We want a small round robot that mops hard floors, for people in flats who'd never pay for a mapping robot. You wet the pad, set it down, press one button and leave. When it meets a wall or a chair leg it has to get away by itself, without marking anything. It should wipe a strip at least 180 mm wide at 0.15 m/s or better, run for an hour and then switch itself off. The pad holds up to 60 g of water, comes off by hand and gets machine washed. Pads flatten and swell, so it has to keep driving if the thickness changes by a millimetre either way. Marketing also wants a UV-A light on the floor, with no germ-killing claim.

Keep it under 250 mm across, 65 mm high and 650 g without water, so it goes under kitchen units and lifts with one hand. It recharges overnight from any 5 V USB port and may draw 5 W at most. The lead is the one we already buy: 5.5 x 2.1 mm barrel plug, centre positive. Somebody will plug in a 12 V adapter with the same plug, and that mustn't kill it. Its underside is wet all the time, and the electronics have to stay dry. Assume a hand leaning on top with 100 N, a thumb on the button with 50 N and a plug shoved in with 50 N.

We're planning 100,000 a year. This is a cheap product, so cost decides most arguments. We do final assembly ourselves and buy from the usual appliance suppliers: moulders, die casters, press and turning shops, wire and spring makers, board assemblers, cutting and sewing shops, and catalogue parts.

**Design reasoning**

## What a wet floor asks of the drive

I estimate the robot at 5.7 N (about 580 g) dry, and 6.3 N with 60 g of water. I assume friction of 0.6 under a damp pad and 0.48 under soft tyres on a wet floor. The pad therefore resists more than the tyres grip, newton for newton, and most of the weight has to stand on the tyres.

## The main choices

| Question | Alternative | Why it loses | Chosen |
|---|---|---|---|
| Leaving a wall | Two geared motors, bumper and switches | Works, but doubles motor and gears and adds sensing | One motor, with two wheels in a turret that can swing |
| Motor's place | On top of the gear case | 50 + 27 = 77 mm, over the 65 mm limit | Hung beside the wheel well |
| Wheel height | Fixed to the body | A pad 1 mm thicker lifts the tyres off the floor | Sprung turret, ±1.5 mm |
| Gear module | 0.5, same teeth | Reaches 35 mm; the motor needs 49 mm to clear the well | 0.8, reaching 56.4 mm |
| Cell access | Door in the underside | A seam under a wet pad | Cell inside, over an unbroken floor |

The 180 mm strip needs cloth of at least 90 mm radius. Cell, motor and ballast reach 77 mm from the centre and the housing screws sit at 84 mm, so the shell has 100 mm radius and the cloth 99 mm.

## Getting off a wall with one motor

A central vertical shaft drives the axle through a 12:18 bevel pair. The turret is free on that shaft. On open floor the tyres hold it straight. When a wall stops the body, one tyre slips and the same torque swings the turret until the wheels find a way out. The body never has to turn.

With 30 mm wheels on a 46 mm track, the turret swings at 1/(1 + 30/(1.5 × 46)) = 0.70 of total grip. The thrust washer's drag adds about 0.15 N.

- Normal pad: 0.70 × 0.48 × 4.4 + 0.15 = 1.6 N available, against 0.6 × 1.9 = 1.1 N of drag.
- Thickest pad: 0.70 × 0.48 × 4.1 + 0.15 = 1.5 N, against 0.6 × 2.2 = 1.3 N.

The second margin is thin and rests on assumed friction; if tests use it up, a stiffer spring must shift weight from pad to tyres. A 30 mm track would cut the factor to 0.60 and use up most of that margin.

## Constant tyre load on a changing pad

The spring is 0.7 mm stainless wire with three active coils, at about 0.2 N/mm. It is 28 mm free and 7.6 mm fitted: 20.4 × 0.2 = 4 N. The turret's weight brings the tyres to 4.4 N. Travel of ±1.5 mm changes that by only 0.3 N.

The pad keeps 1.3 N dry. Two steel rods, 84 g together, supply 0.8 N of the robot's weight and balance the motor across the swivel.

## Gears over the well

Three spur stages, 10:30, 11:37 and 12:41, give 34.5:1. At 6,000 rpm the shaft turns at 174 rpm and the axle at 116 rpm: π × 30 × 116/60 = 182 mm/s.

| Motion | Needs at the shaft | Available |
|---|---|---|
| Driving, thickest wet pad | 1.32 × 15/1.5/0.9 = 15 mN m | 25 rated, 126 at stall |
| Swinging at a wall | 1.06/(1/20 + 1/46) = 15 mN m, plus washer drag | same |

The output gear slides along its long pinion as the turret floats, and keeps at least 2.6 mm of its 3.5 mm face in mesh. At stall its teeth see 126/16.4 = 7.7 N, or about 12 MPa with a form factor of 0.3. The bevel teeth see about 23 MPa. Acetal runs against nylon in every mesh.

The shaft runs in the acetal gear case and lid, and the turret's neck runs in a nylon bush. The 3 mm axle runs in split seats between turret and cover.

## Wet side, dry side

The well's roof is 32.5 mm above the floor, and the housing screws enter the dry side at 38 mm. The lamp window is bonded all round. The main board sits at 40 mm. Three ways in from the wet side have no seal: the swivel's running gaps, the gap of about 1 mm between base and shell, which lies behind the damp pad edge, and the jack's notch, which the damp hem partly covers.

A protected 18650 cell of 1,200 mAh feeds motor (0.4 A) and lamp (0.06 A), so an hour takes 460 mAh. At 0.3 A, charging takes about 4 h and draws 1.5 W. A switch on the board opens for inputs from 7 to 24 V, and the controller's program ends the run at 60 minutes by switching off motor and lamp.

Motor, cell, jack and lamp each have a lead with its own connector size. Forks in the base guide the motor's and cell's leads, and no wire crosses a moving joint.

## Hands, thumbs and plugs

- **Hand, 100 N:** the panel rests on a ring of the gear lid, which keeps the load off the shaft. With the hand over that ring, panel stress is about 10 MPa; ABS yields at about 40 MPa. If everything reaches the tyres, each axle end bends with 50 × 9.25 = 463 N mm, or 175 MPa in 3 mm steel, against about 300 MPa at yield for drawn C10C.
- **Thumb, 50 N:** the board spans 50 mm between screws. 625 N mm on 14.9 mm³ gives 42 MPa, low for FR4, which breaks at about 400 MPa.
- **Plug, 50 N:** a gusseted wall backs the jack. 50 × 18.5 = 925 N mm on 61 mm³ gives 15 MPa in ABS, under the same 40 MPa.

## Pieces and processes

At 100,000 a year, moulds pay for nearly every hard piece. They ask for draft, even walls and gates away from running faces.

| Pieces | Material | Process |
|---|---|---|
| Base, shell, top panel, trim ring, bezel, button cap, two clamps, wheel hubs | ABS | Injection moulded; snap hooks and screw bosses moulded in |
| Gear case, lid, turret, turret cover | Acetal | Injection moulded; bearings moulded in |
| Motor pinion, second gear, axle bevel | Acetal | Injection moulded |
| First gear, output gear, shaft bevel, bush, thrust washer | PA6 | Injection moulded |
| Tyres | TPE | Injection moulded, stretched on |
| Lamp window | Acrylic | Injection moulded, polished |
| Drive shaft, axle | C10C steel, nickel plated | Cold headed, knurled; shaft's clip grooves turned |
| Turret spring | Stainless 304 | Coiled |
| Ballast rods | S235, zinc plated | Sawn, tumbled |
| Main and lamp boards | FR4 | Etched, placed, soldered |
| Cloth, backing, hook patches, clamp foams | Fabric, foam | Die-cut |
| Pad edge | Fleece | Straight strip, sewn round a cord and gathered |

Motor, cell, jack, switch, connectors, gear pins, clips, screws, cord and elastic are bought.

Four hook patches hold the pad. Its elastic, cut 480 mm long and stretched 30%, climbs the shell's 3° taper and holds the edge up.

## Building and opening it

The bush drops into the base and the gear case traps it. The turret is built on the bench and goes up into the well; the output gear and its clip then hold it. Gears, lid, rods, cell, lamp, jack and board follow from above. The top closes over them with four screws from below, and the pad goes on last.

The turret cover unscrews from below, so wheels can be cleaned with the housing shut. The cell unplugs once the top is off.

## Check against the brief

| Target | Verdict |
|---|---|
| 250 mm across, 65 mm high | Met: 225 and 58 mm |
| 650 g | Met on estimate: 550 g budget, pieces add up to about 580 g |
| 180 mm strip | Met: 198 mm of cloth, of which the base's flat floor presses 180 mm |
| 0.15 m/s | Met at rated speed: 0.18 m/s |
| One-hour run, self-stop | Run met on estimate: 460 of 1,200 mAh; self-stop at 60 minutes is set in the controller's program, to be tested |
| Overnight charge, 5 V, 5 W | Met: about 4 h, 1.5 W |
| Barrel plug; 12 V adapter | Plug size met; its seating over the pad's hem is open; adapter protection to be tested |
| 60 g water, pad ±1 mm | Range met at ±1.5 mm; grip to be tested; 60 g not shown: the cloth's bulk is 85 cm³, and what it holds must be weighed |
| Leaves walls by itself, marks nothing | To be tested |
| One button, UV-A light, removable pad | Button and pad met; light not shown: the window needs a UV-transmitting acrylic, and eye safety must be worked out to IEC 62471; no germ-killing claim is made; washing life to be tested |
| Dry electronics | To be tested; swivel, base-to-shell gap and jack notch need seals if water gets in |
| 100, 50 and 50 N | Panel centre, axle, board and jack wall hold by calculation; the other pieces under the hand, a hand off-centre and the switch under the thumb to be tested |
| Cheap at 100,000 a year | Not costed; moulds, pieces and assembly must be priced before release |

Trade-offs I accept, and one open point:

- The soft edge curves upward, so about 13 mm along a wall stays unwiped, and the next 9 mm is only lightly pressed.
- The turret clears the floor by only 3.6 mm, which limits thresholds.
- The axle bevel's thrust face runs acetal on acetal, and its wear needs a test.
- The pad's hem reaches the plug's lower edge, so a thick plug grip pushes it down. This one stays open: I need the grip size of your lead, and the hem must be cut lower there if the plug can't seat fully.

## Stairs hold up the release

There is no stair sensor, so the robot can drive off a top step and fall on someone below. That is a miss. It can't go on sale until it has floor sensors that stop it at an edge whichever way it is heading, tested on a wet floor. Still to be worked out are how many it takes, where they can see the floor past a pad that stands 12 mm out from the shell, how they tell a dark or wet floor from a drop, and how far the robot rolls on once the motor is off.

design.py (build123d, millimetres) builds the pieces and their assembly, and ends with product, the parts list, where each made piece names the folder of its shop programs. Its other words: bodies: what moves as one, the first standing still; joins: how the copies of a body hold; joints: a tree, each at 0 in the pose drawn; holds_by: the pair that keeps a setting, or hand, or load; lifted: off the floor for this move; stops: copies that meet at the end of a range; couples: gears, screws, belts and cables; rolls: how it runs on the floor; springs: their two ends; cables: drawn only; order: each copy with the way it comes from, and how far; show: about six seconds of the product at work; along: threaded on before the wire is fixed; in_place: wound, tied or threaded where it sits; yearly: how many are made in a year; spec: the ratings, loads, sizes and flows of such a product; drives: what moves each axis; tools: tool points with their payload. Part 1 of 2:

FILE: design.py
"""Round floor-mopping robot: one motor, a sprung bump-and-go turret with two wheels, and a fleece pad."""
import math
import random
from functools import cache

from build123d import *


# Housing pieces have their origin on the swivel axis at floor level; the jack faces -y.
WALL, THIN, RIB = 2, 1.6, 1.2
DRAFT, RIB_DRAFT = 1, 0.6
PLAY = 0.2  # running and slip fits in mouldings, on the diameter
BEARING_PLAY = 0.12  # bores that set a gear mesh, on the diameter
END_PLAY = 0.3  # over shafts' ends and the jack
THRUST_PLAY = 0.05  # behind the bevel gears, and under clips
KNURL_GRIP = 0.04  # press fits in mouldings, on the diameter under the knurl
GAP = 0.6  # round the large mouldings, a side
LEAD = 0.3  # lead-in chamfers

# Thread-forming screws: diameter, length, pilot, clearance hole, boss
BIG = dict(d=2.6, length=10, pilot=2.05, hole=2.9, boss=5.4)
SMALL = dict(d=2, length=6, pilot=1.6, hole=2.3, boss=4.4)
SMALL_DEPTH = 5.6  # of the small screws' blind pilots

# Shell
SHELL_R, SHELL_Z = 100, 16
EDGE_R, EDGE_Z, EDGE_ROUND = 98.2, 50.2, 1.6
SHOULDER_Z, SHOULDER_CROWN = 53.7, 0.4
SEAM_Y, SEAM_W, SEAM_DEPTH, SEAM_STEP = -16.5, 1.6, 0.9, 0.5
SEAT_Z, LEDGE_Z, LEDGE_R = 52, 50, 71  # seats of the ring and the panel
TOWER_R, TOWER_Z, TOWER_BORE = 84, 40, 5.8  # housing screws

# Trim ring and top panel
RING_R, RING_IN, RING_Z, RING_ROUND = 89, 72.4, 54, 0.8
PANEL_R, PANEL_Z, CROWN_Z, FLANGE_R = RING_IN - GAP, 54.6, 57.6, 76.6
DOME_R = (PANEL_R**2 + (CROWN_Z - PANEL_Z) ** 2) / (2 * (CROWN_Z - PANEL_Z))
CREASE_Y, CREASE_R, CREASE_W, CREASE_DEPTH = -31, 440, 0.8, 0.5
SCOOP_Y, SCOOP_L, SCOOP_R, SCOOP_DEPTH = -26.4, 100, 8, 0.5
PEG_D, PEG_R, PEG_ANGLES = 2.4, 74.2, (0, 180, 270)  # clock the panel
HOOK_T, HOOK_W, BARB_L, LATCH_PLAY = 1.3, 7, 2.4, 0.15  # snap hooks
RING_HOOK, RING_CATCH_Z, RING_BARB, HOOK_SLOT = (78, 30), 41.5, 0.7, 2.4

# Button: outlines are (back width, front width, back y, front y, corner radius) about its centre
BUTTON_Y, BUTTON_TRAVEL = -51.5, 0.3
BEZEL = (24.5, 33.5, 12.5, -10.3, 6.5)
CAP = (16.4, 21.6, 7.3, -6.7, 1.5)
BUTTON_BOW = 150  # radius of their front edges
BUTTON_HOLE, BEZEL_HOOK_X = (19.5, 26.5, 9.5, -8.5, 3.2), 13
BEZEL_Z, BEZEL_T = 55.6, 1.6
BEZEL_CATCH_Z, BEZEL_BARB = 47.5, 0.55
BUTTON_TILT = math.degrees(math.asin(-BUTTON_Y / DOME_R))
CAP_T, CAP_FLANGE, CAP_LIFT = 1.4, 1, 0.6  # the flange stays clear of the bezel, so the switch always lets go
# A stirrup of the panel keeps the cap in the bezel while the housing is open; in use the cap's collar is 1 clear of it
STIRRUP_Z, STIRRUP_W, COLLAR_Z, STEM_WAY = -4, 12, -3, 6.4
SWITCH_W, SWITCH_H, STEM_D, STEM_TOP = 6, 3.5, 3.5, 13  # 6 x 6 tactile switch

# Jack: a 5.5 x 2.1 barrel socket
JACK_W, JACK_H, JACK_L, JACK_Y, JACK_Z = 9, 11, 14, -99, 26.5
JACK_BORE, JACK_WALL_Y, JACK_LUG = (6.3, 9), -89.5, (2.5, -81.5, 24)

# Base and well
BASE_Z, BASE_R, RIM_Z, BASE_ROUND = 6, 97, 20, 6.5
FLOOR_Z = BASE_Z + WALL
WELL_R, WELL_Z, BEARING_D, SPRING_HOLE = 35, 32.5, 23.5, 17
PATCH, PATCH_CORNER, PATCH_R, PATCH_SINK = (30, 14, 0.8), 2.5, 80, 0.5
FORKS = [(38, -62, -55), (75, -24, -12), (77, 12, 12)]  # wire guides: x, y, turn
FORK_GAP, FORK_H = 4.4, 10

# The foam pads under the clamps of cell and rods are squeezed by a third
FOAM, FOAM_CORNER, FOAM_ROOM = (20, 10, 3), 1, 2

# Cell: a protected 18650. It lies inside the housing, over an unbroken floor
CELL_TURN, CELL_X, CELL_Y, CELL_Z = -25, -4, 58, 18.5
CELL_D, CELL_L, CELL_CRADLES, CELL_SCREW_Y = 18.4, 68, 44, 14.5
CELL_CLAMP, CELL_CLAMP_Z = (22, 39), CELL_Z + CELL_D / 2 + FOAM_ROOM
CELL_TOWER_Z = CELL_CLAMP_Z - BIG["length"]

# Ballast: it balances the motor and loads the tyres
ROD_D, ROD_L, ROD_Z, ROD_ANGLE, ROD_OFFSET, ROD_SHIFT = 11.112, 55, 15, 37, 47, -24.5
CLAMP_Z, CLAMP_SCREWS = ROD_Z + ROD_D / 2 + FOAM_ROOM, [(-47, 8), (-47, -8)]
CLAMP = [(-72, -11), (-42, -36), (-33, -24), (-41, -11), (-41, 11), (-33, 24), (-42, 36), (-72, 11)]

# Turret, drive shaft and output gear float this far up and down; the output gear slides along its long pinion
FLOAT = 1.5

# Spur train: (pinion, wheel) teeth from the motor on, 34.5 : 1; the contact ratios stay over 1.2 with all play taken up
MODULE, SHIFT, BACKLASH, PRESSURE = 0.8, 0.35, 0.16, math.radians(20)
STAGES = [(10, 30), (11, 37), (12, 41)]
RATIO = math.prod(wheel / pinion for pinion, wheel in STAGES)
MOTOR_X, GEAR1_X, GEAR2_X = (sum(MODULE * sum(pair) / 2 for pair in STAGES[k:]) for k in range(3))
FACE, LOW_Z, HIGH_Z, HUB_Z = 3.5, 40.4, 45.8, (39.4, 49.7)
PIN_D, PIN_L, PIN_Z, PIN_SEAT = 2, 16, 36, 2.04
FIRST_HUB_D, GATE_R, GATE_D = 7.8, 3.2, 1.2  # the compound gears are gated on their lower ends, outside the bosses that they run on

# Gear case and motor (260 can)
CASE_Z, LID_Z = 37, 50
CASE_R, CASE_TIP_R, CASE_TIP_X, PANEL_REST_R = 21, 14.5, 54, 16
LID_SCREWS = [(-22, 0), (6, 21.4), (6, -21.4), (46, 16.6), (46, -16.6)]
CASE_SCREWS = [(-14, 21.5), (-14, -21.5), (21, 23), (21, -23)]
MOTOR_D, MOTOR_L, MOTOR_BOSS, MOTOR_SHAFT, MOTOR_PITCH = 23.8, 27, 6.15, (2, 8), 14
MOTOR_TAG, PINION_BORE = (4, -13.5, -25.5), 1.95
MOTOR_RPM, MOTOR_RATED, MOTOR_STALL, MESH_EFFICIENCY = 6000, 0.001, 0.005, 0.9  # N m

# Wheels and turret
WHEEL_D, WHEEL_W, TRACK, RIM_D, TREADS = 30, 8, 46, 24, 24
RIDGE, TYRE_KEYS, TYRE_KEY_W = (2, 0.7), 6, 4
AXLE_Z, HUB_D = WHEEL_D / 2, 7.5
CAGE, CAGE_IN, CAGE_Z = (30, 24.4), (25, 20.8), 27.2
TURRET_R, TURRET_Z, TURRET_RIM_Z, TURRET_EAR = 33.5, 3.6, 12, 21.5
TURRET_SCREWS, TURRET_PEGS, HEAD_BORE = [(0, 17.5), (0, -17.5)], [(9, 16.5), (-9, -16.5)], 4.4
NECK_D, NECK_Z, NECK_PLAY, WASHER_D, WASHER_T = 8, 34.4, 0.3, 18, 1
BUSH_D, BUSH_FLANGE, BUSH_FLAT = 13.4, (20.5, 1.2), 1
BUSH_Z = CASE_Z - BUSH_FLANGE[1]

# Turret spring: 0.2 N/mm, 4 N as fitted
SPRING_WIRE, SPRING_D, SPRING_COILS, SPRING_FREE = 0.7, 16, 3, 28
SPRING_Z = CAGE_Z + WASHER_T
SPRING_L = BUSH_Z - SPRING_Z

# Bevel pair, 12 : 18. From the cones' apex: the teeth's front and back, and the hub's end, which is the thrust face
BEVEL_MODULE, BEVEL_BACKLASH = 1, 0.2
SHAFT_BEVEL = dict(teeth=12, mate=18, shift=0.25, r=7, front=6, back=10, hub=10.6)
AXLE_BEVEL = dict(teeth=18, mate=12, shift=-0.25, r=9.4, front=4, back=7.4, hub=CAGE_IN[0] / 2 - THRUST_PLAY)
BEVEL_RATIO = AXLE_BEVEL["teeth"] / SHAFT_BEVEL["teeth"]

# Axle: the bevel gear passes clear over the wheel's knurl to a raised seat, and stops on a collar; the wheels stop on its ends
AXLE_D, AXLE_L, AXLE_SEAT, AXLE_COLLAR, AXLE_PLAY = 3, 49, (3.5, 7.5), (5, 1.2), 0.2

# Drive shaft: head and raised seat for the bevel pinion, a square for the output gear, and a journal for the lid
SHAFT_D, SHAFT_HEAD, SHAFT_SEAT, SQUARE, JOURNAL_D, SHAFT_TOP = 4, (6, 1.2), (4.4, 4.1), (3.2, 5), 3, 52.2
HEAD_Z, SQUARE_Z = AXLE_Z + SHAFT_BEVEL["front"], CASE_Z + THIN + THRUST_PLAY + FLOAT
# DIN 6799 clips, over the turret's neck and over the output gear: the groove's diameter and lower edge, the clip's diameter
NECK_CLIP, GEAR_CLIP = (3.2, NECK_Z + 2 * THRUST_PLAY, 7), (2.3, SQUARE_Z + SQUARE[1] + THRUST_PLAY, 6)
CLIP_T, GROOVE_W = 0.6, 0.65

# Boards
PCB_T, PCB_CORNER, PCB_HOLE, PCB_PEG = 1.6, 2, 2.2, 2
BOARD, BOARD_Z, BOARD_SCREW_X, BOARD_PEG_Y, BOARD_TOWER_Z = (60, 35), 40, 25, 5.6, 34
LAMP_BOARD, LAMP_BOARD_Y, LAMP_BOARD_Z = (37, 20), -51, 14
LAMP_Y, LAMP_SCREW_X, LAMP_SOCKET_Y, WINDOW = -46.5, 15.6, -57.5, (22, 9)

# JST connectors: pitch, width beyond the pitches, thickness, length, and how deep the plug goes in and how far it stands out
XH = dict(pitch=2.5, ends=2.4, t=6.1, length=7, depth=5.5, out=2.2)
PH = dict(pitch=2, ends=1.9, t=4.6, length=6, depth=4.8, out=2)
ZH = dict(pitch=1.5, ends=1.5, t=3.6, length=4.5, depth=3.2, out=1.8)
# Each lead has a housing of its own, so that it mates only with its own socket: x, poles, series
SOCKETS, MOUTH_Y = {"jack": (-15, 2, XH), "lamp": (-5, 2, ZH), "motor": (5, 2, PH), "cell": (16, 3, PH)}, -17.3

# Pad: the edge is (radius, height, tufts' height) from the hem down to the cloth
PAD_EDGE = [(104.6, 23.2, 0), (106.6, 21.6, 0.6), (108.8, 19.4, 0.8), (110.8, 16.5, 0.9), (111.8, 13.4, 0.7), (110.7, 10.4, 0.8), (107.6, 7.8, 0.5), (99.5, 4, 0)]
FLEECE, TUFTS = 3, 300
HEM_R, HEM_Z, STITCHES, STITCH = 103.4, 23.7, 280, (3, 1.6, 0.2)
ELASTIC_W, ELASTIC_T, ELASTIC_GRIP = 6, 1.2, 0.3
# Cloth and backing fill the room under the base, which rests on them
CLOTH_R, CLOTH_T, BACKING_R, OPENING_R = 99, 4, 91, 55
BACKING_T = BASE_Z - CLOTH_T
CORD_D, CORD_R, CORD_Z = 8, 103.3, 13

# Places
CELL_PLACE = Rot(0, 0, CELL_TURN) * Pos(CELL_X, CELL_Y)
BUTTON_PLANE = Plane.XY.rotated((BUTTON_TILT, 0, 0))
ROD_PLACES = [Rot(0, 0, side * ROD_ANGLE) * Pos(ROD_SHIFT, side * ROD_OFFSET) for side in (1, -1)]
TOWERS = [Rot(0, 0, 45 + 90 * k) * Pos(TOWER_R, 0) for k in range(4)]
PATCHES = [Rot(0, 0, CELL_TURN + 90 * k) * Pos(0, PATCH_R) for k in range(4)]
RING_HOOKS = [Rot(0, 0, 90 * k) * Pos(RING_HOOK[0], side * RING_HOOK[1]) for k in range(4) for side in (1, -1)]
BEZEL_HOOKS = [Rot(0, 0, angle) * Pos(BEZEL_HOOK_X, 0) for angle in (0, 180)]
PEGS = [Rot(0, 0, angle) * Pos(PEG_R, 0) for angle in PEG_ANGLES]
BOARD_SCREWS = [(side * BOARD_SCREW_X, BUTTON_Y) for side in (1, -1)]
BOARD_PEGS = [(x, y + BOARD_PEG_Y) for x, y in BOARD_SCREWS]
LAMP_SCREWS = [(side * LAMP_SCREW_X, LAMP_Y) for side in (1, -1)]
CELL_SCREWS = [CELL_PLACE * Pos(0, side * CELL_SCREW_Y) for side in (1, -1)]
MOTOR_SCREWS = [(MOTOR_X, side * MOTOR_PITCH / 2) for side in (1, -1)]
# x, bore, its mouth, and the highest that the shaft's end comes
LID_BEARINGS = [(0, JOURNAL_D + BEARING_PLAY, LID_Z - 2.2, SHAFT_TOP + FLOAT), *((x, PIN_SEAT, LID_Z, PIN_Z + PIN_L) for x in (GEAR1_X, GEAR2_X))]
BOARD_TOP, JACK_TOP = BOARD_Z + PCB_T, RIM_Z + JACK_H + END_PLAY
ON_BOTTOM = (Align.CENTER, Align.CENTER, Align.MIN)
CUT = Mode.SUBTRACT


# ---------------------------------------------------------------- features that many pieces share

def lean(height, angle=DRAFT):
    """How far a drafted wall leans over that height."""
    return abs(height) * math.tan(math.radians(angle))


def turned(*points, rounds=()):
    """A body of revolution through (radius, height) points; rounds: (point's number, radius)."""
    with BuildPart() as body:
        with BuildSketch(Plane.XZ) as section:
            Polygon(*points, align=None)
            for k, radius in rounds:
                fillet(section.vertices().sort_by_distance((*points[k], 0))[0], radius)
        revolve(axis=Axis.Z)
    return body.part


def post(d, root, tip, angle=RIB_DRAFT):
    """A drafted round post, d across at its tip."""
    return turned((0, root), (d / 2 + lean(tip - root, angle), root), (d / 2, tip), (0, tip))


def boss(screw, root, tip):
    """A drafted screw boss with a radius at its root."""
    r, foot, under = screw["boss"] / 2, screw["boss"] / 2 + lean(tip - root, RIB_DRAFT), root - math.copysign(0.2, tip - root)
    return turned((0, under), (foot + 0.6, under), (foot + 0.6, root), (foot, root), (r, tip), (0, tip), rounds=[(3, 0.5)])


def bore(d, mouth, floor, lead=LEAD):
    """A cored hole with a lead-in at its mouth."""
    return turned((0, mouth), (d / 2 + lead, mouth), (d / 2, mouth + math.copysign(lead, floor - mouth)), (d / 2, floor), (0, floor))


def pilot(screw, mouth, floor):
    """A drafted pilot hole for a thread-forming screw."""
    r, taper = screw["pilot"] / 2, lean(floor - mouth, RIB_DRAFT) / 2
    return turned((0, mouth), (r + taper + LEAD, mouth), (r + taper, mouth + math.copysign(LEAD, floor - mouth)), (r - taper, floor), (0, floor))


def block(length, width, root, tip, corner=0, angle=RIB_DRAFT):
    """A drafted block or rib, length x width at its root."""
    with BuildPart() as body:
        with BuildSketch(Plane.XY.offset(root)):
            RectangleRounded(length, width, corner) if corner else Rectangle(length, width)
        extrude(amount=abs(tip - root), dir=(0, 0, math.copysign(1, tip - root)), taper=angle)
    return body.part


def flatted(d, root, tip):
    """A drafted round post with a flat, d across at its root."""
    with BuildPart() as body:
        with BuildSketch(Plane.XY.offset(root)):
            Circle(d / 2)
            with Locations((d - BUSH_FLAT, 0)):
                Rectangle(d, d, mode=CUT)
        extrude(amount=tip - root, taper=RIB_DRAFT)
    return body.part


def trapezoid(outline, grow=0):
    """The button's rounded outline, grown all round."""
    back, front, y_back, y_front, corner = outline
    side = grow / math.cos(math.atan((front - back) / 2 / (y_back - y_front)))
    slant = grow * (front - back) / 2 / (y_back - y_front)
    with BuildSketch() as sketch:
        x_back, x_front = back / 2 + side - slant, front / 2 + side + slant
        y_corner = y_front - grow + x_front**2 / (2 * BUTTON_BOW)
        with BuildLine():
            ThreePointArc((-x_front, y_corner), (0, y_front - grow), (x_front, y_corner))
            Polyline((x_front, y_corner), (x_back, y_back + grow), (-x_back, y_back + grow), (-x_front, y_corner))
        make_face()
        fillet(sketch.vertices(), max(corner + grow, 0.5))
    return sketch.sketch


def tilted(outline, low, high, grow=0):
    """An upright prism between two planes that slope as the panel does at the button."""
    with BuildPart() as body:
        extrude(trapezoid(outline, grow), amount=10, both=True)
        split(bisect_by=BUTTON_PLANE.offset(low), keep=Keep.TOP)
        split(bisect_by=BUTTON_PLANE.offset(high), keep=Keep.BOTTOM)
    return body.part


def hook(root, catch, barb):
    """A hanging snap hook: its face lies on x = 0 and its barb, whose lead-in is under 25 degrees, points to +x."""
    tip = catch - BARB_L
    with BuildPart() as body:
        with BuildSketch(Plane.XZ):
            Polygon((0, root), (-HOOK_T - lean(root - tip), root), (-HOOK_T, tip), (-0.2, tip), (barb, catch - 0.4), (barb, catch), (0, catch), align=None)
        extrude(amount=HOOK_W, both=True)
        add(block(10, HOOK_W, root, tip), mode=Mode.INTERSECT)
    return body.part


def dome(drop=0, radius=PANEL_R + 1):
    """All that lies under the panel's crown, lowered by drop."""
    height = lambda r: CROWN_Z - drop - DOME_R + math.sqrt(DOME_R**2 - r**2)
    with BuildPart() as body:
        with BuildSketch(Plane.XZ):
            with BuildLine():
                ThreePointArc(*((r, height(r)) for r in (0, radius / 2, radius)))
                Polyline((radius, height(radius)), (radius, LEDGE_Z), (0, LEDGE_Z), (0, height(0)))
            make_face()
        revolve(axis=Axis.Z)
    return body.part


def teardrop(grow=0):
    """The gear case's outline at its rim."""
    wide, tip = CASE_R + grow, CASE_TIP_R + grow
    sin = (wide - tip) / CASE_TIP_X
    cos = math.sqrt(1 - sin**2)
    a, b = (wide * sin, wide * cos), (CASE_TIP_X + tip * sin, tip * cos)
    with BuildSketch() as sketch:
        with BuildLine():
            ThreePointArc(a, (-wide, 0), (a[0], -a[1]))
            Line((a[0], -a[1]), (b[0], -b[1]))
            ThreePointArc((b[0], -b[1]), (CASE_TIP_X + tip, 0), b)
            Line(b, a)
        make_face()
    return sketch.sketch


def toothed(teeth, root, flank, phase):
    """A gear's outline from its root radius and three (radius, half angle) points of a flank."""
    at = lambda r, a: (r * math.cos(a), r * math.sin(a))
    pitch, foot, tip, edges = 2 * math.pi / teeth, flank[0], flank[-1], []
    for k in range(teeth):
        mid = (k + phase) * pitch
        for side in (-1, 1):
            edges.append(Edge.make_three_point_arc(*(at(r, mid + side * a) for r, a in flank)))
            if foot[0] > root:
                edges.append(Edge.make_line(at(root, mid + side * foot[1]), at(foot[0], mid + side * foot[1])))
        edges.append(Edge.make_line(at(tip[0], mid - tip[1]), at(tip[0], mid + tip[1])))
        edges.append(Edge.make_line(at(root, mid + foot[1]), at(root, mid + pitch - foot[1])))
    return Face(Wire(edges))


def spur(teeth, pinion):
    """An involute spur outline. Pinions are shifted out and show a gap toward -x; wheels show a tooth toward +x, and give most of the backlash."""
    shift, r = (SHIFT if pinion else -SHIFT), MODULE * teeth / 2
    base, root, tip = r * math.cos(PRESSURE), r + MODULE * (shift - 1.25), r + MODULE * (shift + 1)
    involute = lambda radius: math.tan(math.acos(base / radius)) - math.acos(base / radius)
    half = (MODULE * (math.pi / 2 + 2 * shift * math.tan(PRESSURE)) - BACKLASH * (0.25 if pinion else 0.75)) / (2 * r) + involute(r)
    foot = max(base, root)
    return toothed(teeth, root, [(x, half - involute(x)) for x in (foot, foot + 0.45 * (tip - foot), tip)], (teeth + 1) / 2 % 1 * pinion)


def bevel(gear, distance):
    """The section of a bevel gear's spherical involute teeth at that distance from the cones' apex."""
    cone, r, shift = math.atan2(gear["teeth"], gear["mate"]), BEVEL_MODULE * gear["teeth"] / 2, gear["shift"]
    base, per_module = math.asin(math.sin(cone) * math.cos(PRESSURE)), BEVEL_MODULE * math.sin(cone) / r
    involute = lambda g: math.acos(math.cos(g) / math.cos(base)) / math.sin(base) - math.acos(math.tan(base) / math.tan(g))
    half = (BEVEL_MODULE * (math.pi / 2 + 2 * shift * math.tan(PRESSURE)) - BEVEL_BACKLASH / 2) / (2 * r) + involute(cone)
    tip = cone + (shift + 1) * per_module
    flank = [(distance * math.tan(g), half - involute(g)) for g in (base + 1e-9, base + 0.45 * (tip - base), tip)]
    return Pos(0, 0, distance) * toothed(gear["teeth"], distance * math.tan(cone + (shift - 1.25) * per_module), flank, 0)


def web_radius(teeth):
    """Where a spur wheel's web meets its rim."""
    return MODULE * (teeth / 2 - SHIFT - 1.25) - THIN


def gear_wheel(teeth, z, hub_r):
    """A spur wheel with a rim and a web in its middle."""
    rim, sink = web_radius(teeth), (FACE - THIN) / 2
    with BuildPart() as wheel:
        extrude(Pos(0, 0, z) * spur(teeth, False), amount=FACE, dir=(0, 0, 1))
        for face, floor in ((z, z + sink), (z + FACE, z + FACE - sink)):
            add(turned((hub_r, face), (rim, face), (rim - LEAD, floor), (hub_r + LEAD, floor)), mode=CUT)
    return wheel.part


def through_bore(d, low, high):
    """A bore with a lead-in at each end."""
    r = d / 2
    return turned((0, low), (r + LEAD, low), (r, low + LEAD), (r, high - LEAD), (r + LEAD, high), (0, high))


# ---------------------------------------------------------------- skin

def shell_outside(drop):
    """Side wall and crowned shoulder, the shoulder lowered by drop."""
    edge, inner = (EDGE_R + drop * (SHELL_R - EDGE_R) / (EDGE_Z - SHELL_Z), EDGE_Z - drop), (RING_R, SHOULDER_Z - drop)
    with BuildPart() as body:
        with BuildSketch(Plane.XZ) as section:
            with BuildLine():
                Polyline(inner, (0, inner[1]), (0, SHELL_Z), (SHELL_R, SHELL_Z), edge)
                SagittaArc(inner, edge, SHOULDER_CROWN)
            make_face()
            fillet(section.vertices().sort_by_distance((*edge, 0))[0], EDGE_ROUND)
        revolve(axis=Axis.Z)
    return body.part


def jack_window():
    """The notch in the side wall, open to the rim."""
    return Pos(0, JACK_Y) * block(JACK_W + 0.5, 6, SHELL_Z, JACK_TOP)


def make_shell():
    under = SEAT_Z - WALL
    with BuildPart() as shell:
        # the shoulder stands a little higher ahead of its two seams than behind them
        for drop, y0, y1 in ((0, -SHELL_R - 1, SEAM_Y - SEAM_W / 2), (SEAM_DEPTH, SEAM_Y - SEAM_W / 2, SEAM_Y + SEAM_W / 2), (SEAM_STEP, SEAM_Y + SEAM_W / 2, SHELL_R + 1)):
            add(shell_outside(drop).split(Plane.ZX.offset(y0), Keep.TOP).split(Plane.ZX.offset(y1), Keep.BOTTOM))
        add(turned((0, SHELL_Z), (SHELL_R - WALL, SHELL_Z), (EDGE_R - WALL + 0.1, EDGE_Z - 1.3), (RING_R + 4.6, under), (FLANGE_R + GAP + WALL + 0.2, under),
                   (FLANGE_R + GAP + WALL - 0.2, LEDGE_Z - WALL), (0, LEDGE_Z - WALL), rounds=[(2, 1), (3, 2), (4, 0.6)]), mode=CUT)
        # seats for the ring and the panel's flange
        add(turned((0, LEDGE_Z - WALL), (LEDGE_R, LEDGE_Z - WALL), (LEDGE_R, LEDGE_Z), (FLANGE_R + GAP, LEDGE_Z), (FLANGE_R + GAP + 0.2, SEAT_Z),
                   (RING_R + GAP, SEAT_Z), (RING_R + GAP + 0.1, SHOULDER_Z + 1), (0, SHOULDER_Z + 1)), mode=CUT)
        with Locations(*PEGS):
            add(bore(PEG_D + PLAY, LEDGE_Z, LEDGE_Z - WALL), mode=CUT)
        with Locations(*RING_HOOKS):
            with Locations((0.1 + THIN / 2, 0)):
                add(block(THIN, HOOK_W + 1, under, RING_CATCH_Z + LATCH_PLAY))
            with Locations((0.1 - HOOK_SLOT / 2, 0, under)):
                Box(HOOK_SLOT, HOOK_W + 1, WALL, align=ON_BOTTOM, mode=CUT)
        with Locations(*TOWERS):
            add(boss(BIG, under, TOWER_Z))
            add(pilot(BIG, TOWER_Z, under), mode=CUT)
        add(jack_window(), mode=CUT)
        # the rib that holds the jack down
        with BuildSketch(Plane.YZ):
            Polygon((-EDGE_R + 0.4, JACK_TOP), (JACK_WALL_Y, JACK_TOP), (JACK_WALL_Y + 2, under + 0.5), (-RING_R - 4, under + 0.5), (-EDGE_R + 1, EDGE_Z - 1), align=None)
        rib = extrude(amount=WALL, both=True, mode=Mode.PRIVATE)
        add(rib & Pos(0, JACK_WALL_Y) * block(1.4, 30, under + 1, JACK_TOP))
    return shell.part


def make_trim_ring():
    with BuildPart() as ring:
        add(turned((RING_IN, SEAT_Z), (RING_R, SEAT_Z), (RING_R - 0.05, RING_Z), (RING_IN + 0.05, PANEL_Z), rounds=[(2, RING_ROUND), (3, 0.3)]))
        with Locations(*RING_HOOKS):
            add(hook(SEAT_Z, RING_CATCH_Z, RING_BARB))
    return ring.part


def button_opening(floor, grow=0):
    """The room over that height inside the panel's opening."""
    with BuildPart() as room:
        extrude(Pos(0, 0, floor) * trapezoid(BUTTON_HOLE, grow), amount=8, dir=(0, 0, 1))
    return room.part


def stirrup():
    """The pad under the panel, which the button's opening hollows out."""
    with BuildPart() as pad:
        add(tilted(BUTTON_HOLE, -8, -1, grow=RIB))
        with Locations((0, 0, STIRRUP_Z - RIB)):
            Box(STIRRUP_W, 40, 10, align=ON_BOTTOM, mode=Mode.INTERSECT)
        add(bore(STEM_WAY, STIRRUP_Z - RIB, STIRRUP_Z), mode=CUT)
    return pad.part


def make_top_panel():
    with BuildPart() as panel:
        add(dome(radius=PANEL_R))
        add(turned((0, LEDGE_Z), (FLANGE_R, LEDGE_Z), (FLANGE_R, SEAT_Z), (0, SEAT_Z)))
        add(dome(WALL, PANEL_R - WALL), mode=CUT)
        # crease and finger scoop
        with BuildSketch(Plane.XY.offset(SEAT_Z + 1)):
            with Locations((0, CREASE_Y - CREASE_R)):
                Circle(CREASE_R + CREASE_W / 2)
                Circle(CREASE_R - CREASE_W / 2, mode=CUT)
            Rectangle(2 * PANEL_R, 2 * PANEL_R, mode=Mode.INTERSECT)
        add(extrude(amount=10, mode=Mode.PRIVATE) - dome(CREASE_DEPTH, FLANGE_R + 10), mode=CUT)
        # the scoop follows the crease, and rises out of the crown at its ends
        middle = Vector(0, SCOOP_Y, CROWN_Z - SCOOP_Y**2 / (2 * DOME_R) + SCOOP_R - SCOOP_DEPTH)
        back = SCOOP_L**2 / (8 * CREASE_R)
        end = Vector(SCOOP_L / 2, SCOOP_Y - back, CROWN_Z - ((SCOOP_L / 2) ** 2 + (SCOOP_Y - back) ** 2) / (2 * DOME_R) + SCOOP_R + 0.1)
        with BuildLine() as path:
            ThreePointArc((-end.X, end.Y, end.Z), middle, end)
        with BuildSketch(Plane(path.line @ 0, z_dir=path.line % 0)):
            Circle(SCOOP_R)
        sweep(mode=CUT)
        # seat, opening and catches for the bezel, and the stirrup under the cap
        with Locations((0, BUTTON_Y, BEZEL_Z)):
            add(stirrup())
            add(tilted(BEZEL, 0, 3, grow=0.1), mode=CUT)
            add(button_opening(STIRRUP_Z), mode=CUT)
            Box(2 * BEZEL_HOOK_X + 0.2, HOOK_W + 1, 8, mode=CUT)
        with Locations((0, BUTTON_Y)):
            with Locations(*[place * Pos(0.1 + RIB / 2, 0) for place in BEZEL_HOOKS]):
                add(block(RIB, HOOK_W, BEZEL_Z - 1, BEZEL_CATCH_Z + LATCH_PLAY))
        with Locations(*PEGS):
            add(post(PEG_D - 0.2, LEDGE_Z, LEDGE_Z - 3, angle=1.9))
    return panel.part


def make_bezel():
    with BuildPart() as bezel:
        add(tilted(BEZEL, 0, BEZEL_T))
        fillet(bezel.faces().sort_by(Axis.Z)[-1].outer_wire().edges(), 0.8)
        add(tilted(CAP, -1, 3, grow=PLAY), mode=CUT)
        chamfer(bezel.faces().filter_by(GeomType.PLANE).sort_by(Axis.Z)[0].inner_wires()[0].edges(), LEAD)
        with Locations(*BEZEL_HOOKS):
            add(hook(0.5, BEZEL_CATCH_Z - BEZEL_Z, BEZEL_BARB))
    return bezel.part


def make_button_cap():
    """It is captive between bezel and panel, and meets the switch's stem with a flat cross."""
    stem_top = BOARD_TOP + STEM_TOP - BEZEL_Z
    with BuildPart() as cap:
        add(tilted(CAP, -CAP_LIFT, BEZEL_T))
        fillet(cap.faces().sort_by(Axis.Z)[-1].outer_wire().edges(), 0.4)
        add(tilted(CAP, -CAP_LIFT - CAP_T, -CAP_LIFT, grow=CAP_FLANGE))
        add(tilted(CAP, -3, BEZEL_T - CAP_T, grow=-1), mode=CUT)
        root = BEZEL_T - CAP_T / 2
        add(turned((STEM_WAY / 2 - 0.05, root), (STEM_WAY / 2 + 0.95, root), (STEM_WAY / 2 + 0.9, COLLAR_Z), (STEM_WAY / 2, COLLAR_Z)))
        for size in ((STEM_WAY + 1, 1), (1, STEM_WAY + 1)):
            add(block(*size, root, stem_top))
    return cap.part


# ---------------------------------------------------------------- base

def dish(inset):
    """The base's floor and rim, inset from the outside."""
    low, r = BASE_Z + inset, BASE_R - inset
    return turned((0, low), (r - lean(RIM_Z - low, 2), low), (r, RIM_Z), (0, RIM_Z), rounds=[(1, BASE_ROUND - inset)])


def domes(grow):
    """The rooms that open to the underside, grown by a wall or part of one: the well, and the towers' bores."""
    low = BASE_Z + grow / 2
    with BuildPart() as rooms:
        add(turned((0, low), (WELL_R + grow, low), (WELL_R + grow - lean(WELL_Z - low), WELL_Z + grow), (0, WELL_Z + grow), rounds=[(2, 1 + grow)]))
        with Locations(*TOWERS):
            add(post(TOWER_BORE + 1.6 * grow, low, TOWER_Z - WALL + grow, DRAFT))
        with Locations(*[(x, y + BOARD_PEG_Y / 2 - 0.3) for x, y in BOARD_SCREWS]):
            add(post(8 + 1.5 * grow, low, BOARD_TOWER_Z - WALL + grow, RIB_DRAFT))
        with Locations(*CELL_SCREWS):
            add(post(4.4 + 1.5 * grow, low, CELL_TOWER_Z - WALL + grow, DRAFT))
    return rooms.part


def make_base():
    roof, foot = WELL_Z + WALL, FLOOR_Z - 0.5
    with BuildPart() as base:
        add(dish(0))
        add(dish(WALL), mode=CUT)
        add(domes(WALL))
        add(domes(0), mode=CUT)
        # seat of the swivel bush with the spring's way through it, and bosses for the gear case
        add(post(BEARING_D, roof, CASE_Z))
        add(flatted(BUSH_FLANGE[0] + PLAY, CASE_Z, BUSH_Z), mode=CUT)
        add(post(SPRING_HOLE, BUSH_Z, WELL_Z, DRAFT), mode=CUT)
        with Locations(*CASE_SCREWS):
            add(boss(BIG, roof, LID_Z - THIN))
            add(pilot(BIG, LID_Z - THIN, roof), mode=CUT)
        # housing towers, each with a collar that centres the shell's boss
        with Locations(*TOWERS):
            add(post(TOWER_BORE + 2.6, TOWER_Z, TOWER_Z + 1.5))
            add(bore(BIG["boss"] + 0.4, TOWER_Z + 1.5, TOWER_Z), mode=CUT)
            add(bore(BIG["hole"], TOWER_Z - WALL, TOWER_Z), mode=CUT)
        # boards
        with Locations(*BOARD_SCREWS):
            add(boss(SMALL, BOARD_TOWER_Z, BOARD_Z))
            add(pilot(SMALL, BOARD_Z, BOARD_TOWER_Z), mode=CUT)
        with Locations(*BOARD_PEGS):
            add(post(PCB_PEG + 1.2, BOARD_TOWER_Z, BOARD_Z))
            add(post(PCB_PEG - 0.3, BOARD_Z, BOARD_TOP + 0.4, 3))
        with Locations((0, BUTTON_Y + BOARD[1] / 2 + 0.5)):
            add(block(RIB + 0.2, 4, roof - 1, BOARD_Z))
        with Locations(*LAMP_SCREWS):
            add(boss(SMALL, FLOOR_Z, LAMP_BOARD_Z))
            add(pilot(SMALL, LAMP_BOARD_Z, FLOOR_Z), mode=CUT)
        with Locations((0, LAMP_Y)):
            add(block(*WINDOW, FLOOR_Z, BASE_Z, 2, DRAFT), mode=CUT)
        # the cell's cradles, end stops and clamp bosses; its lead passes between the stops
        with Locations(CELL_PLACE):
            with GridLocations(CELL_CRADLES, 0, 2, 1):
                add(cradle(CELL_D, CELL_Z))
            with GridLocations(CELL_L + RIB + 0.8, 10, 2, 2):
                add(block(RIB + 0.2, 4, foot, CELL_Z + 2))
        with Locations(*CELL_SCREWS):
            add(boss(BIG, CELL_TOWER_Z, CELL_CLAMP_Z))
            add(pilot(BIG, CELL_CLAMP_Z, CELL_TOWER_Z), mode=CUT)
        # ballast cradles, end stops and clamp bosses
        with Locations(*ROD_PLACES):
            with GridLocations(ROD_L - 20, 0, 2, 1):
                add(cradle(ROD_D, ROD_Z))
            with GridLocations(ROD_L + RIB + 0.5, 0, 2, 1):
                add(block(RIB + 0.2, 6, foot, ROD_Z + 2))
        with Locations(*CLAMP_SCREWS):
            add(boss(BIG, FLOOR_Z, CLAMP_Z))
            add(pilot(BIG, CLAMP_Z, FLOOR_Z + 1), mode=CUT)
        # the notched wall that the jack slides onto, with two gussets that take the plug's push
        with Locations((0, JACK_WALL_Y)):
            add(block(JACK_W + 9, WALL, foot, JACK_Z + 2))
            add(block(JACK_W + 0.4, 4, JACK_Z + 2, RIM_Z), mode=CUT)
            with Locations(*[(side * (JACK_W / 2 + 3), 4) for side in (1, -1)]):
                add(block(THIN, 8, foot, JACK_Z + 2))
        for x, y, turn in FORKS:
            with Locations(Pos(x, y) * Rot(0, 0, turn)):
                with GridLocations(FORK_GAP + RIB, 0, 2, 1):
                    add(block(RIB + 0.2, 4, foot, FLOOR_Z + FORK_H))
        with Locations(*PATCHES):
            add(block(PATCH[0] + 1, PATCH[1] + 1, BASE_Z, BASE_Z + PATCH_SINK, 3, 10), mode=CUT)
    return base.part


def cradle(d, z):
    """A rib with a half-round seat for a rod or the cell."""
    with BuildPart() as rib:
        add(block(RIB + 0.2, d + 5, FLOOR_Z - 0.5, z - 0.5))
        with Locations((0, 0, z)):
            Cylinder(d / 2, 4, rotation=(0, 90, 0), mode=CUT)
    return rib.part


def make_cell_clamp():
    with BuildPart() as clamp:
        with BuildSketch():
            RectangleRounded(*CELL_CLAMP, 4)
        extrude(amount=WALL)
        with GridLocations(0, 2 * CELL_SCREW_Y, 1, 2):
            add(post(BIG["boss"] + 2.8, 0, -1.5))
            add(bore(BIG["boss"] + 0.3, -1.5, 0), mode=CUT)
            Hole(BIG["hole"] / 2)
    return clamp.part


def make_clamp_foam():
    with BuildPart() as foam:
        with BuildSketch():
            RectangleRounded(*FOAM[:2], FOAM_CORNER)
        extrude(amount=FOAM[2])
    return foam.part


def make_ballast_rod():
    with BuildPart() as rod:
        Cylinder(ROD_D / 2, ROD_L, rotation=(0, 90, 0))
    return rod.part


def make_ballast_clamp():
    with BuildPart() as clamp:
        with BuildSketch() as outline:
            Polygon(*CLAMP, align=None)
            fillet(outline.vertices(), 3)
        extrude(amount=WALL, dir=(0, 0, 1))
        with Locations((CLAMP_SCREWS[0][0] - 5, 0)):
            add(block(RIB + 0.2, 50, WALL, WALL + 4))
        with Locations(*CLAMP_SCREWS):
            add(post(BIG["boss"] + 2.8, 0, -1.5))
            add(bore(BIG["boss"] + 0.3, -1.5, 0), mode=CUT)
            Hole(BIG["hole"] / 2)
    return clamp.part


def make_lamp_window():
    """Its spigot and flange are solvent-bonded to the floor all round, which keeps water from the lamp board."""
    top = LAMP_BOARD_Z - FLOOR_Z
    with BuildPart() as window:
        add(block(WINDOW[0] - 0.3, WINDOW[1] - 0.3, 0, -WALL + PLAY, 1.9, DRAFT))
        add(block(WINDOW[0] + 2.4, WINDOW[1] + 2.4, top, 0, 3, DRAFT))
        add(block(WINDOW[0] - 1.4, WINDOW[1] - 1.4, top, 1.4, 1.2, DRAFT), mode=CUT)
        add(block(WINDOW[0] - 3, WINDOW[1] - 3, 1.4, -0.3, 0.8, 10), mode=CUT)
    return window.part


# ---------------------------------------------------------------- gear case

def make_gear_case():
    """Of acetal, like its lid: the drive shaft runs in the two."""
    floor, depth = CASE_Z + THIN, LID_Z - CASE_Z
    with BuildPart() as case:
        extrude(Pos(0, 0, LID_Z) * teardrop(), amount=depth, dir=(0, 0, -1), taper=DRAFT)
        with Locations(*LID_SCREWS):
            add(post(SMALL["boss"], LID_Z, LID_Z - 7))
        with BuildSketch(Plane.XY.offset(LID_Z - THIN)):
            for x, y in CASE_SCREWS:
                with Locations((x, y)):
                    Circle(3.2)
                with Locations((x, y - math.copysign(5, y))):
                    Rectangle(6.4, 10)
        extrude(amount=THIN)
        extrude(Pos(0, 0, LID_Z) * teardrop(-THIN), amount=depth - THIN, dir=(0, 0, -1), taper=DRAFT, mode=CUT)
        with Locations(*LID_SCREWS):
            add(pilot(SMALL, LID_Z, LID_Z - SMALL_DEPTH), mode=CUT)
        with Locations(*CASE_SCREWS):
            add(bore(BIG["hole"], LID_Z, LID_Z - THIN, 0.2), mode=CUT)
        # collar that centres the case on the swivel bearing
        add(post(BEARING_D + 3, CASE_Z, CASE_Z - 2.2))
        add(bore(BEARING_D + PLAY, CASE_Z - 2.2, CASE_Z), mode=CUT)
        add(bore(SHAFT_D + BEARING_PLAY, CASE_Z, floor), mode=CUT)
        with Locations((GEAR1_X, 0), (GEAR2_X, 0)):
            add(post(PIN_D + 2.8, floor, HUB_Z[0] - 0.1))
            add(post(PIN_D + 2.8, CASE_Z, PIN_Z - 1.1))
            add(bore(PIN_SEAT, HUB_Z[0] - 0.1, PIN_Z), mode=CUT)
        with Locations((MOTOR_X, 0)):
            add(bore(MOTOR_BOSS + 0.1, CASE_Z, floor), mode=CUT)
        with Locations(*MOTOR_SCREWS):
            add(bore(SMALL["hole"], CASE_Z, floor, 0.2), mode=CUT)
    return case.part


def make_gear_lid():
    top = LID_Z + THIN
    with BuildPart() as lid:
        with BuildSketch(Plane.XY.offset(LID_Z)):
            add(teardrop())
            with Locations(*LID_SCREWS):
                Circle(2.6)
        extrude(amount=THIN)
        with BuildSketch(Plane.XY.offset(LID_Z)):  # spigot inside the case's rim
            add(teardrop(-THIN - PLAY))
            add(teardrop(-THIN - 1), mode=CUT)
        extrude(amount=-0.7)
        # the ring that the top panel rests on, which keeps a hand's weight off the shaft
        rest = CROWN_Z - WALL - PANEL_REST_R**2 / (2 * DOME_R)
        add(turned((PANEL_REST_R - RIB - 0.05, top), (PANEL_REST_R + 0.05, top), (PANEL_REST_R, rest), (PANEL_REST_R - RIB, rest)))
        for x, d, mouth, end in LID_BEARINGS:
            with Locations((x, 0)):
                add(post(d + 3, top, end + 1.4, 5))
                add(post(d + 3, LID_Z + THIN / 2, mouth))
                add(bore(d, mouth, end + END_PLAY), mode=CUT)
        with Locations(*LID_SCREWS):
            add(bore(SMALL["hole"], LID_Z, top, 0.2), mode=CUT)
    return lid.part


# The spur gears have their origin on their axis, at the level of the compound gears' lower ends; the motor pinion has it at its own lower end.
LOW, HIGH, HUB_L = LOW_Z - HUB_Z[0], HIGH_Z - HUB_Z[0], HUB_Z[1] - HUB_Z[0]


def make_motor_pinion():
    """The floor of its blind bore stops on the end of the motor's shaft. Its underside is level with the first wheel's, clear over the motor screws' heads."""
    depth = CASE_Z + MOTOR_SHAFT[1] - LOW_Z
    with BuildPart() as pinion:
        extrude(spur(STAGES[0][0], True), amount=depth + RIB, dir=(0, 0, 1))
        add(bore(PINION_BORE, 0, depth), mode=CUT)
    return pinion.part


def make_first_gear():
    step = FIRST_HUB_D / 2 + 0.1
    with BuildPart() as gear:
        add(gear_wheel(STAGES[0][1], LOW, 5.7))
        extrude(Pos(0, 0, LOW + FACE) * spur(STAGES[1][0], True), amount=HUB_L - LOW - FACE, dir=(0, 0, 1))
        add(turned((step, LOW), (6.5, LOW), (6.5, LOW + (FACE - THIN) / 2), (step + LEAD, LOW + (FACE - THIN) / 2)), mode=CUT)
        add(post(FIRST_HUB_D, LOW, 0))
        add(through_bore(PIN_D + BEARING_PLAY, 0, HUB_L), mode=CUT)
    return gear.part


def make_second_gear():
    with BuildPart() as gear:
        add(gear_wheel(STAGES[1][1], HIGH, 6.1))
        extrude(spur(STAGES[2][0], True), amount=HIGH, dir=(0, 0, 1))
        add(turned((3, HIGH + FACE), (6.5, HIGH + FACE), (6.5, HIGH + (FACE + THIN) / 2), (3 + LEAD, HIGH + (FACE + THIN) / 2)), mode=CUT)
        add(post(5.6, HIGH + FACE, HUB_L))
        add(through_bore(PIN_D + BEARING_PLAY, 0, HUB_L), mode=CUT)
    return gear.part


def make_output_gear():
    """It slips onto the shaft's square, between the shoulder and a clip."""
    low, across = SQUARE_Z - HUB_Z[0], SQUARE[0] + THRUST_PLAY
    with BuildPart() as gear:
        add(gear_wheel(STAGES[2][1], LOW, HUB_D / 2 + 0.3))
        add(post(HUB_D, LOW, low))
        add(post(HUB_D, LOW + FACE, low + SQUARE[1]))
        with Locations((0, 0, low)):
            Box(across, across, SQUARE[1], align=ON_BOTTOM, mode=CUT)
        add(block(across + LEAD, across + LEAD, low, low + LEAD, angle=30), mode=CUT)
    return gear.part


# ---------------------------------------------------------------- turret

# The bevel gears have their origin at the apex of the pitch cones.

def make_shaft_bevel():
    r, front, back, hub = (SHAFT_BEVEL[size] for size in ("r", "front", "back", "hub"))
    with BuildPart() as gear:
        loft([bevel(SHAFT_BEVEL, front), bevel(SHAFT_BEVEL, back)], ruled=True)
        add(post(2 * r - 0.1, back, front), mode=Mode.INTERSECT)
        add(post(HUB_D, back, hub))
        add(through_bore(SHAFT_SEAT[0] - KNURL_GRIP, front, hub), mode=CUT)
    return gear.part


def axle_bevel_recess(grow=0):
    """The room that is cored out behind the teeth."""
    disc, floor = AXLE_BEVEL["back"] + RIB, AXLE_BEVEL["front"] + 2.2 - grow
    return turned((0, disc), (AXLE_BEVEL["r"] - 2 + grow, disc), (HUB_D / 2 + 1.2 + grow / 4, floor), (0, floor))


def make_axle_bevel():
    r, front, back, hub = (AXLE_BEVEL[size] for size in ("r", "front", "back", "hub"))
    with BuildPart() as gear:
        loft([bevel(AXLE_BEVEL, front), bevel(AXLE_BEVEL, back)], ruled=True)
        add(turned((0, back), (2 * r, back), (2 * r, back + RIB), (0, back + RIB)))
        add(post(2 * r - 0.1, back + RIB, front), mode=Mode.INTERSECT)
        add(axle_bevel_recess(), mode=CUT)
        add(post(HUB_D - 0.5, front + 1, hub))
        add(through_bore(AXLE_SEAT[0] - KNURL_GRIP, front, hub), mode=CUT)
    return gear.part


def shaft_profile():
    """The drive shaft as headed, from under its head upward."""
    r, head, seat, journal = SHAFT_D / 2, SHAFT_HEAD[0] / 2, SHAFT_SEAT[0] / 2, JOURNAL_D / 2
    step, top = GEAR_CLIP[1] - HEAD_Z, SHAFT_TOP - HEAD_Z
    return [(0, -SHAFT_HEAD[1]), (head - LEAD, -SHAFT_HEAD[1]), (head, LEAD - SHAFT_HEAD[1]), (head, 0), (seat + 0.2, 0), (seat, 0.2), (seat, SHAFT_SEAT[1]), (r, SHAFT_SEAT[1] + 0.4),
            (r, step - LEAD), (r - LEAD, step), (journal, step), (journal, top - 0.5), (journal - LEAD, top), (0, top)]


def shaft_blank():
    with BuildPart() as blank:
        add(turned(*shaft_profile()))
        with BuildSketch(Plane.XY.offset(SQUARE_Z - HEAD_Z)):
            Circle(SHAFT_D)
            Rectangle(SQUARE[0], SQUARE[0], mode=CUT)
        extrude(amount=SQUARE[1] + 1, mode=CUT)
    return blank.part


def make_drive_shaft():
    with BuildPart() as shaft:
        add(shaft_blank())
        for d, z, _ in (NECK_CLIP, GEAR_CLIP):
            low = z - HEAD_Z
            add(turned((d / 2, low), (SHAFT_D, low), (SHAFT_D, low + GROOVE_W), (d / 2, low + GROOVE_W)), mode=CUT)
    return shaft.part


def axle_profile():
    r, end, seat, collar, face = AXLE_D / 2, AXLE_L / 2, AXLE_SEAT[0] / 2, AXLE_COLLAR[0] / 2, AXLE_BEVEL["front"]
    behind = face - AXLE_COLLAR[1]
    return [(0, -end), (r - LEAD, -end), (r, 0.5 - end), (r, behind - 0.5), (seat, behind), (collar - LEAD, behind), (collar, behind + LEAD), (collar, face), (seat + 0.2, face), (seat, face + 0.2),
            (seat, face + AXLE_SEAT[1]), (r, face + AXLE_SEAT[1] + 0.5), (r, end - 0.5), (r - LEAD, end), (0, end)]


def make_axle():
    with BuildPart() as axle:
        add(turned(*axle_profile()))
    return axle.part


def make_turret():
    ceiling = AXLE_Z + SHAFT_BEVEL["hub"] + THRUST_PLAY
    with BuildPart() as turret:
        add(block(*CAGE, AXLE_Z, CAGE_Z, 3))
        add(block(CAGE[0] - 4, 2 * TURRET_EAR, AXLE_Z, AXLE_Z + THIN, 4))
        add(block(*CAGE_IN, AXLE_Z, ceiling, 1.2), mode=CUT)
        add(turned((0, CAGE_Z), (NECK_D / 2, CAGE_Z), (NECK_D / 2 - lean(NECK_Z - CAGE_Z, RIB_DRAFT), NECK_Z - 0.5), (NECK_D / 2 - 0.5, NECK_Z), (0, NECK_Z)))
        add(through_bore(SHAFT_D + BEARING_PLAY, ceiling, NECK_Z), mode=CUT)
        with Locations((0, 0, AXLE_Z)):
            Cylinder((AXLE_D + BEARING_PLAY) / 2, CAGE[0] + 2, rotation=(0, 90, 0), mode=CUT)
        with Locations(*TURRET_SCREWS):
            add(boss(SMALL, AXLE_Z + THIN, AXLE_Z + SMALL_DEPTH + 1.4))
            add(pilot(SMALL, AXLE_Z, AXLE_Z + SMALL_DEPTH), mode=CUT)
        with Locations(*TURRET_PEGS):
            add(bore(SMALL["hole"], AXLE_Z, AXLE_Z + THIN), mode=CUT)
    return turret.part


def make_turret_cover():
    """Screwed on from below, so that the wheels come out with the robot shut."""
    floor, root = TURRET_Z + THIN, 2 * lean(AXLE_Z - TURRET_Z - THIN, RIB_DRAFT)
    with BuildPart() as cover:
        add(turned((0, TURRET_Z), (TURRET_R - 0.3, TURRET_Z), (TURRET_R, TURRET_RIM_Z), (TURRET_R - THIN, TURRET_RIM_Z), (TURRET_R - THIN - 0.3, floor), (0, floor), rounds=[(1, 2.5), (4, 0.8)]))
        add(block(CAGE[0] + root, CAGE[1] + root, floor, AXLE_Z, 3))
        add(block(*CAGE_IN, AXLE_Z, floor, 1.2), mode=CUT)
        with Locations((0, 0, AXLE_Z)):
            Cylinder((AXLE_D + BEARING_PLAY) / 2, CAGE[0] + 2, rotation=(0, 90, 0), mode=CUT)
        with GridLocations(TRACK, 0, 2, 1):
            add(block(WHEEL_W + 2, WHEEL_D - 4, floor, TURRET_Z, 1.5, DRAFT), mode=CUT)
        with Locations(*TURRET_SCREWS):
            add(post(HEAD_BORE + 2 * RIB, floor, AXLE_Z))
            add(post(HEAD_BORE, TURRET_Z, AXLE_Z - THIN), mode=CUT)
            add(bore(SMALL["hole"], AXLE_Z - THIN, AXLE_Z, 0.2), mode=CUT)
        with Locations(*TURRET_PEGS):
            add(post(3, floor, AXLE_Z))
            add(post(SMALL["hole"] - 0.3, AXLE_Z, AXLE_Z + WALL, 3))
    return cover.part


def make_thrust_washer():
    """The spring's seat. Its drag on the turret, about 5 N mm, helps the tyres to hold the course."""
    with BuildPart() as washer:
        with BuildSketch():
            Circle(WASHER_D / 2)
            Circle((NECK_D + PLAY) / 2, mode=CUT)
        extrude(amount=WASHER_T)
    return washer.part


def make_swivel_bush():
    """The spring bears under the flange, on z = 0, and the sleeve's end is the turret's upper stop. A flat keeps the bush from turning."""
    low, top = FLOAT - SPRING_L, BUSH_FLANGE[1]
    with BuildPart() as bush:
        add(post(BUSH_D - 2 * lean(low, RIB_DRAFT), 0, low))
        chamfer(bush.faces().sort_by(Axis.Z)[0].edges(), LEAD)
        add(flatted(BUSH_FLANGE[0], top, 0))
        add(bore(NECK_D + NECK_PLAY, low, top), mode=CUT)
    return bush.part


def make_turret_spring():
    with BuildPart() as spring:
        with BuildSketch():
            Circle(SPRING_D / 2)
            Circle(SPRING_D / 2 - SPRING_WIRE, mode=CUT)
        extrude(amount=SPRING_L)
    return spring.part

def make_wheel_hub():
    """The boss points to -z and bears on the turret, and its blind bore stops on the axle's end; a ridge keeps the tyre on, and its notches drive it."""
    w, r, boss, web, inner = WHEEL_W / 2, RIM_D / 2, AXLE_D / 2 + 1.7, THIN / 2, CAGE[0] / 2 + AXLE_PLAY - TRACK / 2
    half, high, end = RIDGE[0] / 2, RIDGE[1], (AXLE_L - TRACK) / 2
    with BuildPart() as hub:
        add(turned((0, inner), (boss - 0.1, inner), (boss, -web), (r - THIN - 0.1, -web), (r - THIN, -w), (r - 0.05, -w), (r, -half), (r + high, -half + 0.5), (r + high, half - 0.5), (r, half),
                   (r - 0.05, w), (r - THIN, w), (r - THIN - 0.1, web), (boss, web), (boss - 0.1, end + THIN), (0, end + THIN), rounds=[(k, 0.5) for k in (2, 3, 12, 13)]))
        add(bore(AXLE_D - KNURL_GRIP, inner, end), mode=CUT)
        with PolarLocations(r + 1.1, TYRE_KEYS, 180 / TYRE_KEYS):
            Box(2, TYRE_KEY_W + PLAY, WHEEL_W, mode=CUT)
    return hub.part


def make_tyre():
    w, r, half, high = WHEEL_W / 2, 0.97 * RIM_D / 2, RIDGE[0] / 2, RIDGE[1]  # stretched 3% onto the rim
    with BuildPart() as tyre:
        add(turned((r, -w), (WHEEL_D / 2, -w), (WHEEL_D / 2, w), (r, w), (r, half), (r + high, half - 0.5), (r + high, 0.5 - half), (r, -half), rounds=[(1, 1), (2, 1)]))
        with PolarLocations(r + 1, TYRE_KEYS, 180 / TYRE_KEYS):
            Box(2, TYRE_KEY_W, RIDGE[0])
        with PolarLocations(WHEEL_D / 2 + 0.1, TREADS, 180 / TREADS):
            Cylinder(0.65, WHEEL_W + 2, mode=CUT)
    return tyre.part


# ---------------------------------------------------------------- boards

def make_main_board():
    with BuildPart() as board:
        with BuildSketch():
            RectangleRounded(*BOARD, PCB_CORNER)
            with GridLocations(2 * BOARD_SCREW_X, 0, 2, 1):
                Circle(PCB_HOLE / 2, mode=CUT)
            with Locations(*[(x, BOARD_PEG_Y) for x, _ in BOARD_PEGS]):
                Circle(PCB_PEG / 2, mode=CUT)
        extrude(amount=PCB_T)
    return board.part


def make_lamp_board():
    with BuildPart() as board:
        with BuildSketch():
            RectangleRounded(*LAMP_BOARD, PCB_CORNER)
            with Locations(*[(x, y - LAMP_BOARD_Y) for x, y in LAMP_SCREWS]):
                Circle(PCB_HOLE / 2, mode=CUT)
        extrude(amount=PCB_T)
    return board.part


# ---------------------------------------------------------------- pad

def round_the_pad(spots, row):
    """Spreads spots of the section round the pad; every other row is staggered."""
    return [spot.rotate(Axis.Z, 360 * (i + row % 2 / 2) / TUFTS) for i, spot in enumerate(spots)]


def pile(depth):
    """Rows of points from the hem down, at that depth under the pad's tufted face."""
    scatter, rows = random.Random(1), []
    for k, (r, z, tuft) in enumerate(PAD_EDGE):
        above, below = PAD_EDGE[max(k - 1, 0)], PAD_EDGE[min(k + 1, len(PAD_EDGE) - 1)]
        out = Vector(above[1] - below[1], 0, below[0] - above[0]).normalized()
        if tuft:
            spots = [Vector(r, 0, z) + out * (scatter.uniform(-tuft, tuft) - depth) for _ in range(TUFTS)]
        else:  # hem and seam lie flat
            spots = [Vector(r - depth / out.X, 0, z)] * TUFTS
        rows.append(round_the_pad(spots, k))
    return rows


def covered(rows):
    """The solid that staggered rows of points enclose."""
    patches = [rows[0], rows[-1]]
    for k in range(len(rows) - 1):
        even, odd = rows[k + k % 2], rows[k + 1 - k % 2]
        patches += [corners for i in range(TUFTS) for corners in ((even[i - 1], even[i], odd[i - 1]), (odd[i - 1], even[i], odd[i]))]
    return Solid(Shell([Face(Wire.make_polygon(corners)) for corners in patches]))


def make_pad_edge():
    """A straight strip of fleece, sewn round the cord and gathered on the hem's elastic."""
    with BuildPart() as edge:
        add(covered(pile(0)), clean=False)
        add(covered(pile(FLEECE)), clean=False, mode=CUT)
    return edge.part


def cloth_ring(radius, thickness):
    with BuildPart() as cloth:
        with BuildSketch():
            Circle(radius)
            Circle(OPENING_R, mode=CUT)
        extrude(amount=thickness)
    return cloth.part


def make_mop_cloth():
    return cloth_ring(CLOTH_R, CLOTH_T)


def make_loop_backing():
    return cloth_ring(BACKING_R, BACKING_T)


def make_hook_patch():
    with BuildPart() as patch:
        with BuildSketch():
            RectangleRounded(*PATCH[:2], PATCH_CORNER)
        extrude(amount=PATCH[2])
    return patch.part


# ---------------------------------------------------------------- bought parts

def make_piping_cord():
    with BuildPart() as cord:
        Torus(CORD_R, CORD_D / 2)
    return cord.part


def make_hem_elastic():
    """Elastic tape as it lies stretched round the shell, with the overlock seam that binds it over the fleece's edge."""
    inside = lambda z: SHELL_R - (z - SHELL_Z) * (SHELL_R - EDGE_R) / (EDGE_Z - SHELL_Z) - ELASTIC_GRIP
    low, seam = HEM_Z - ELASTIC_W, PAD_EDGE[0][1]
    length, width, height = STITCH
    with BuildPart() as stitch:
        with BuildSketch(Plane.YZ):
            Polygon((-width / 2, 0), (width / 2, 0), (0, height), align=None)
        extrude(amount=length / 2, both=True)
    with BuildPart() as hem:
        add(turned((inside(low), low), (inside(low) + ELASTIC_T, low), (inside(seam) + ELASTIC_T, seam), (HEM_R, seam), (HEM_R, HEM_Z), (inside(HEM_Z), HEM_Z)))
        with PolarLocations(HEM_R - length / 2 - 0.4, STITCHES):
            with Locations((0, 0, HEM_Z)):
                add(stitch.part, rotation=(0, 0, 15))
    return hem.part


@cache
def pan_screw(d, length, head, point):
    """A pan-head screw with a cross recess; point: the length of its tapered end."""
    high = 0.82 * d
    with BuildPart() as screw:
        add(turned((0, -length), (d / 2 - point / 2, -length), (d / 2, point - length), (d / 2, 0), (head / 2, 0), (head / 2, high), (0, high), rounds=[(5, 0.4 * d)]))
        with Locations((0, 0, high)):
            Box(d, 0.25 * d, d, mode=CUT)
            Box(0.25 * d, d, d, mode=CUT)
    return screw.part


def make_housing_screw():
    return pan_screw(BIG["d"], BIG["length"], 4.9, 2.08)


def make_small_screw():
    return pan_screw(SMALL["d"], SMALL["length"], 3.8, 1.6)


def make_motor_screw():
    return pan_screw(2, 4, 4, 0.4)


def make_gear_pin():
    with BuildPart() as pin:
        Cylinder(PIN_D / 2, PIN_L, align=ON_BOTTOM)
        chamfer(pin.edges().filter_by(GeomType.CIRCLE), 0.2)
    return pin.part


def e_clip(groove, outside):
    with BuildPart() as clip:
        with BuildSketch():
            Circle(outside / 2)
            Circle(groove / 2, mode=CUT)
            Polygon((0, -0.4 * groove), (outside, -0.65 * groove), (outside, 0.65 * groove), (0, 0.4 * groove), align=None, mode=CUT)
        extrude(amount=CLIP_T)
    return clip.part


def make_neck_clip():
    return e_clip(NECK_CLIP[0], NECK_CLIP[2])


def make_shaft_clip():
    return e_clip(GEAR_CLIP[0], GEAR_CLIP[2])
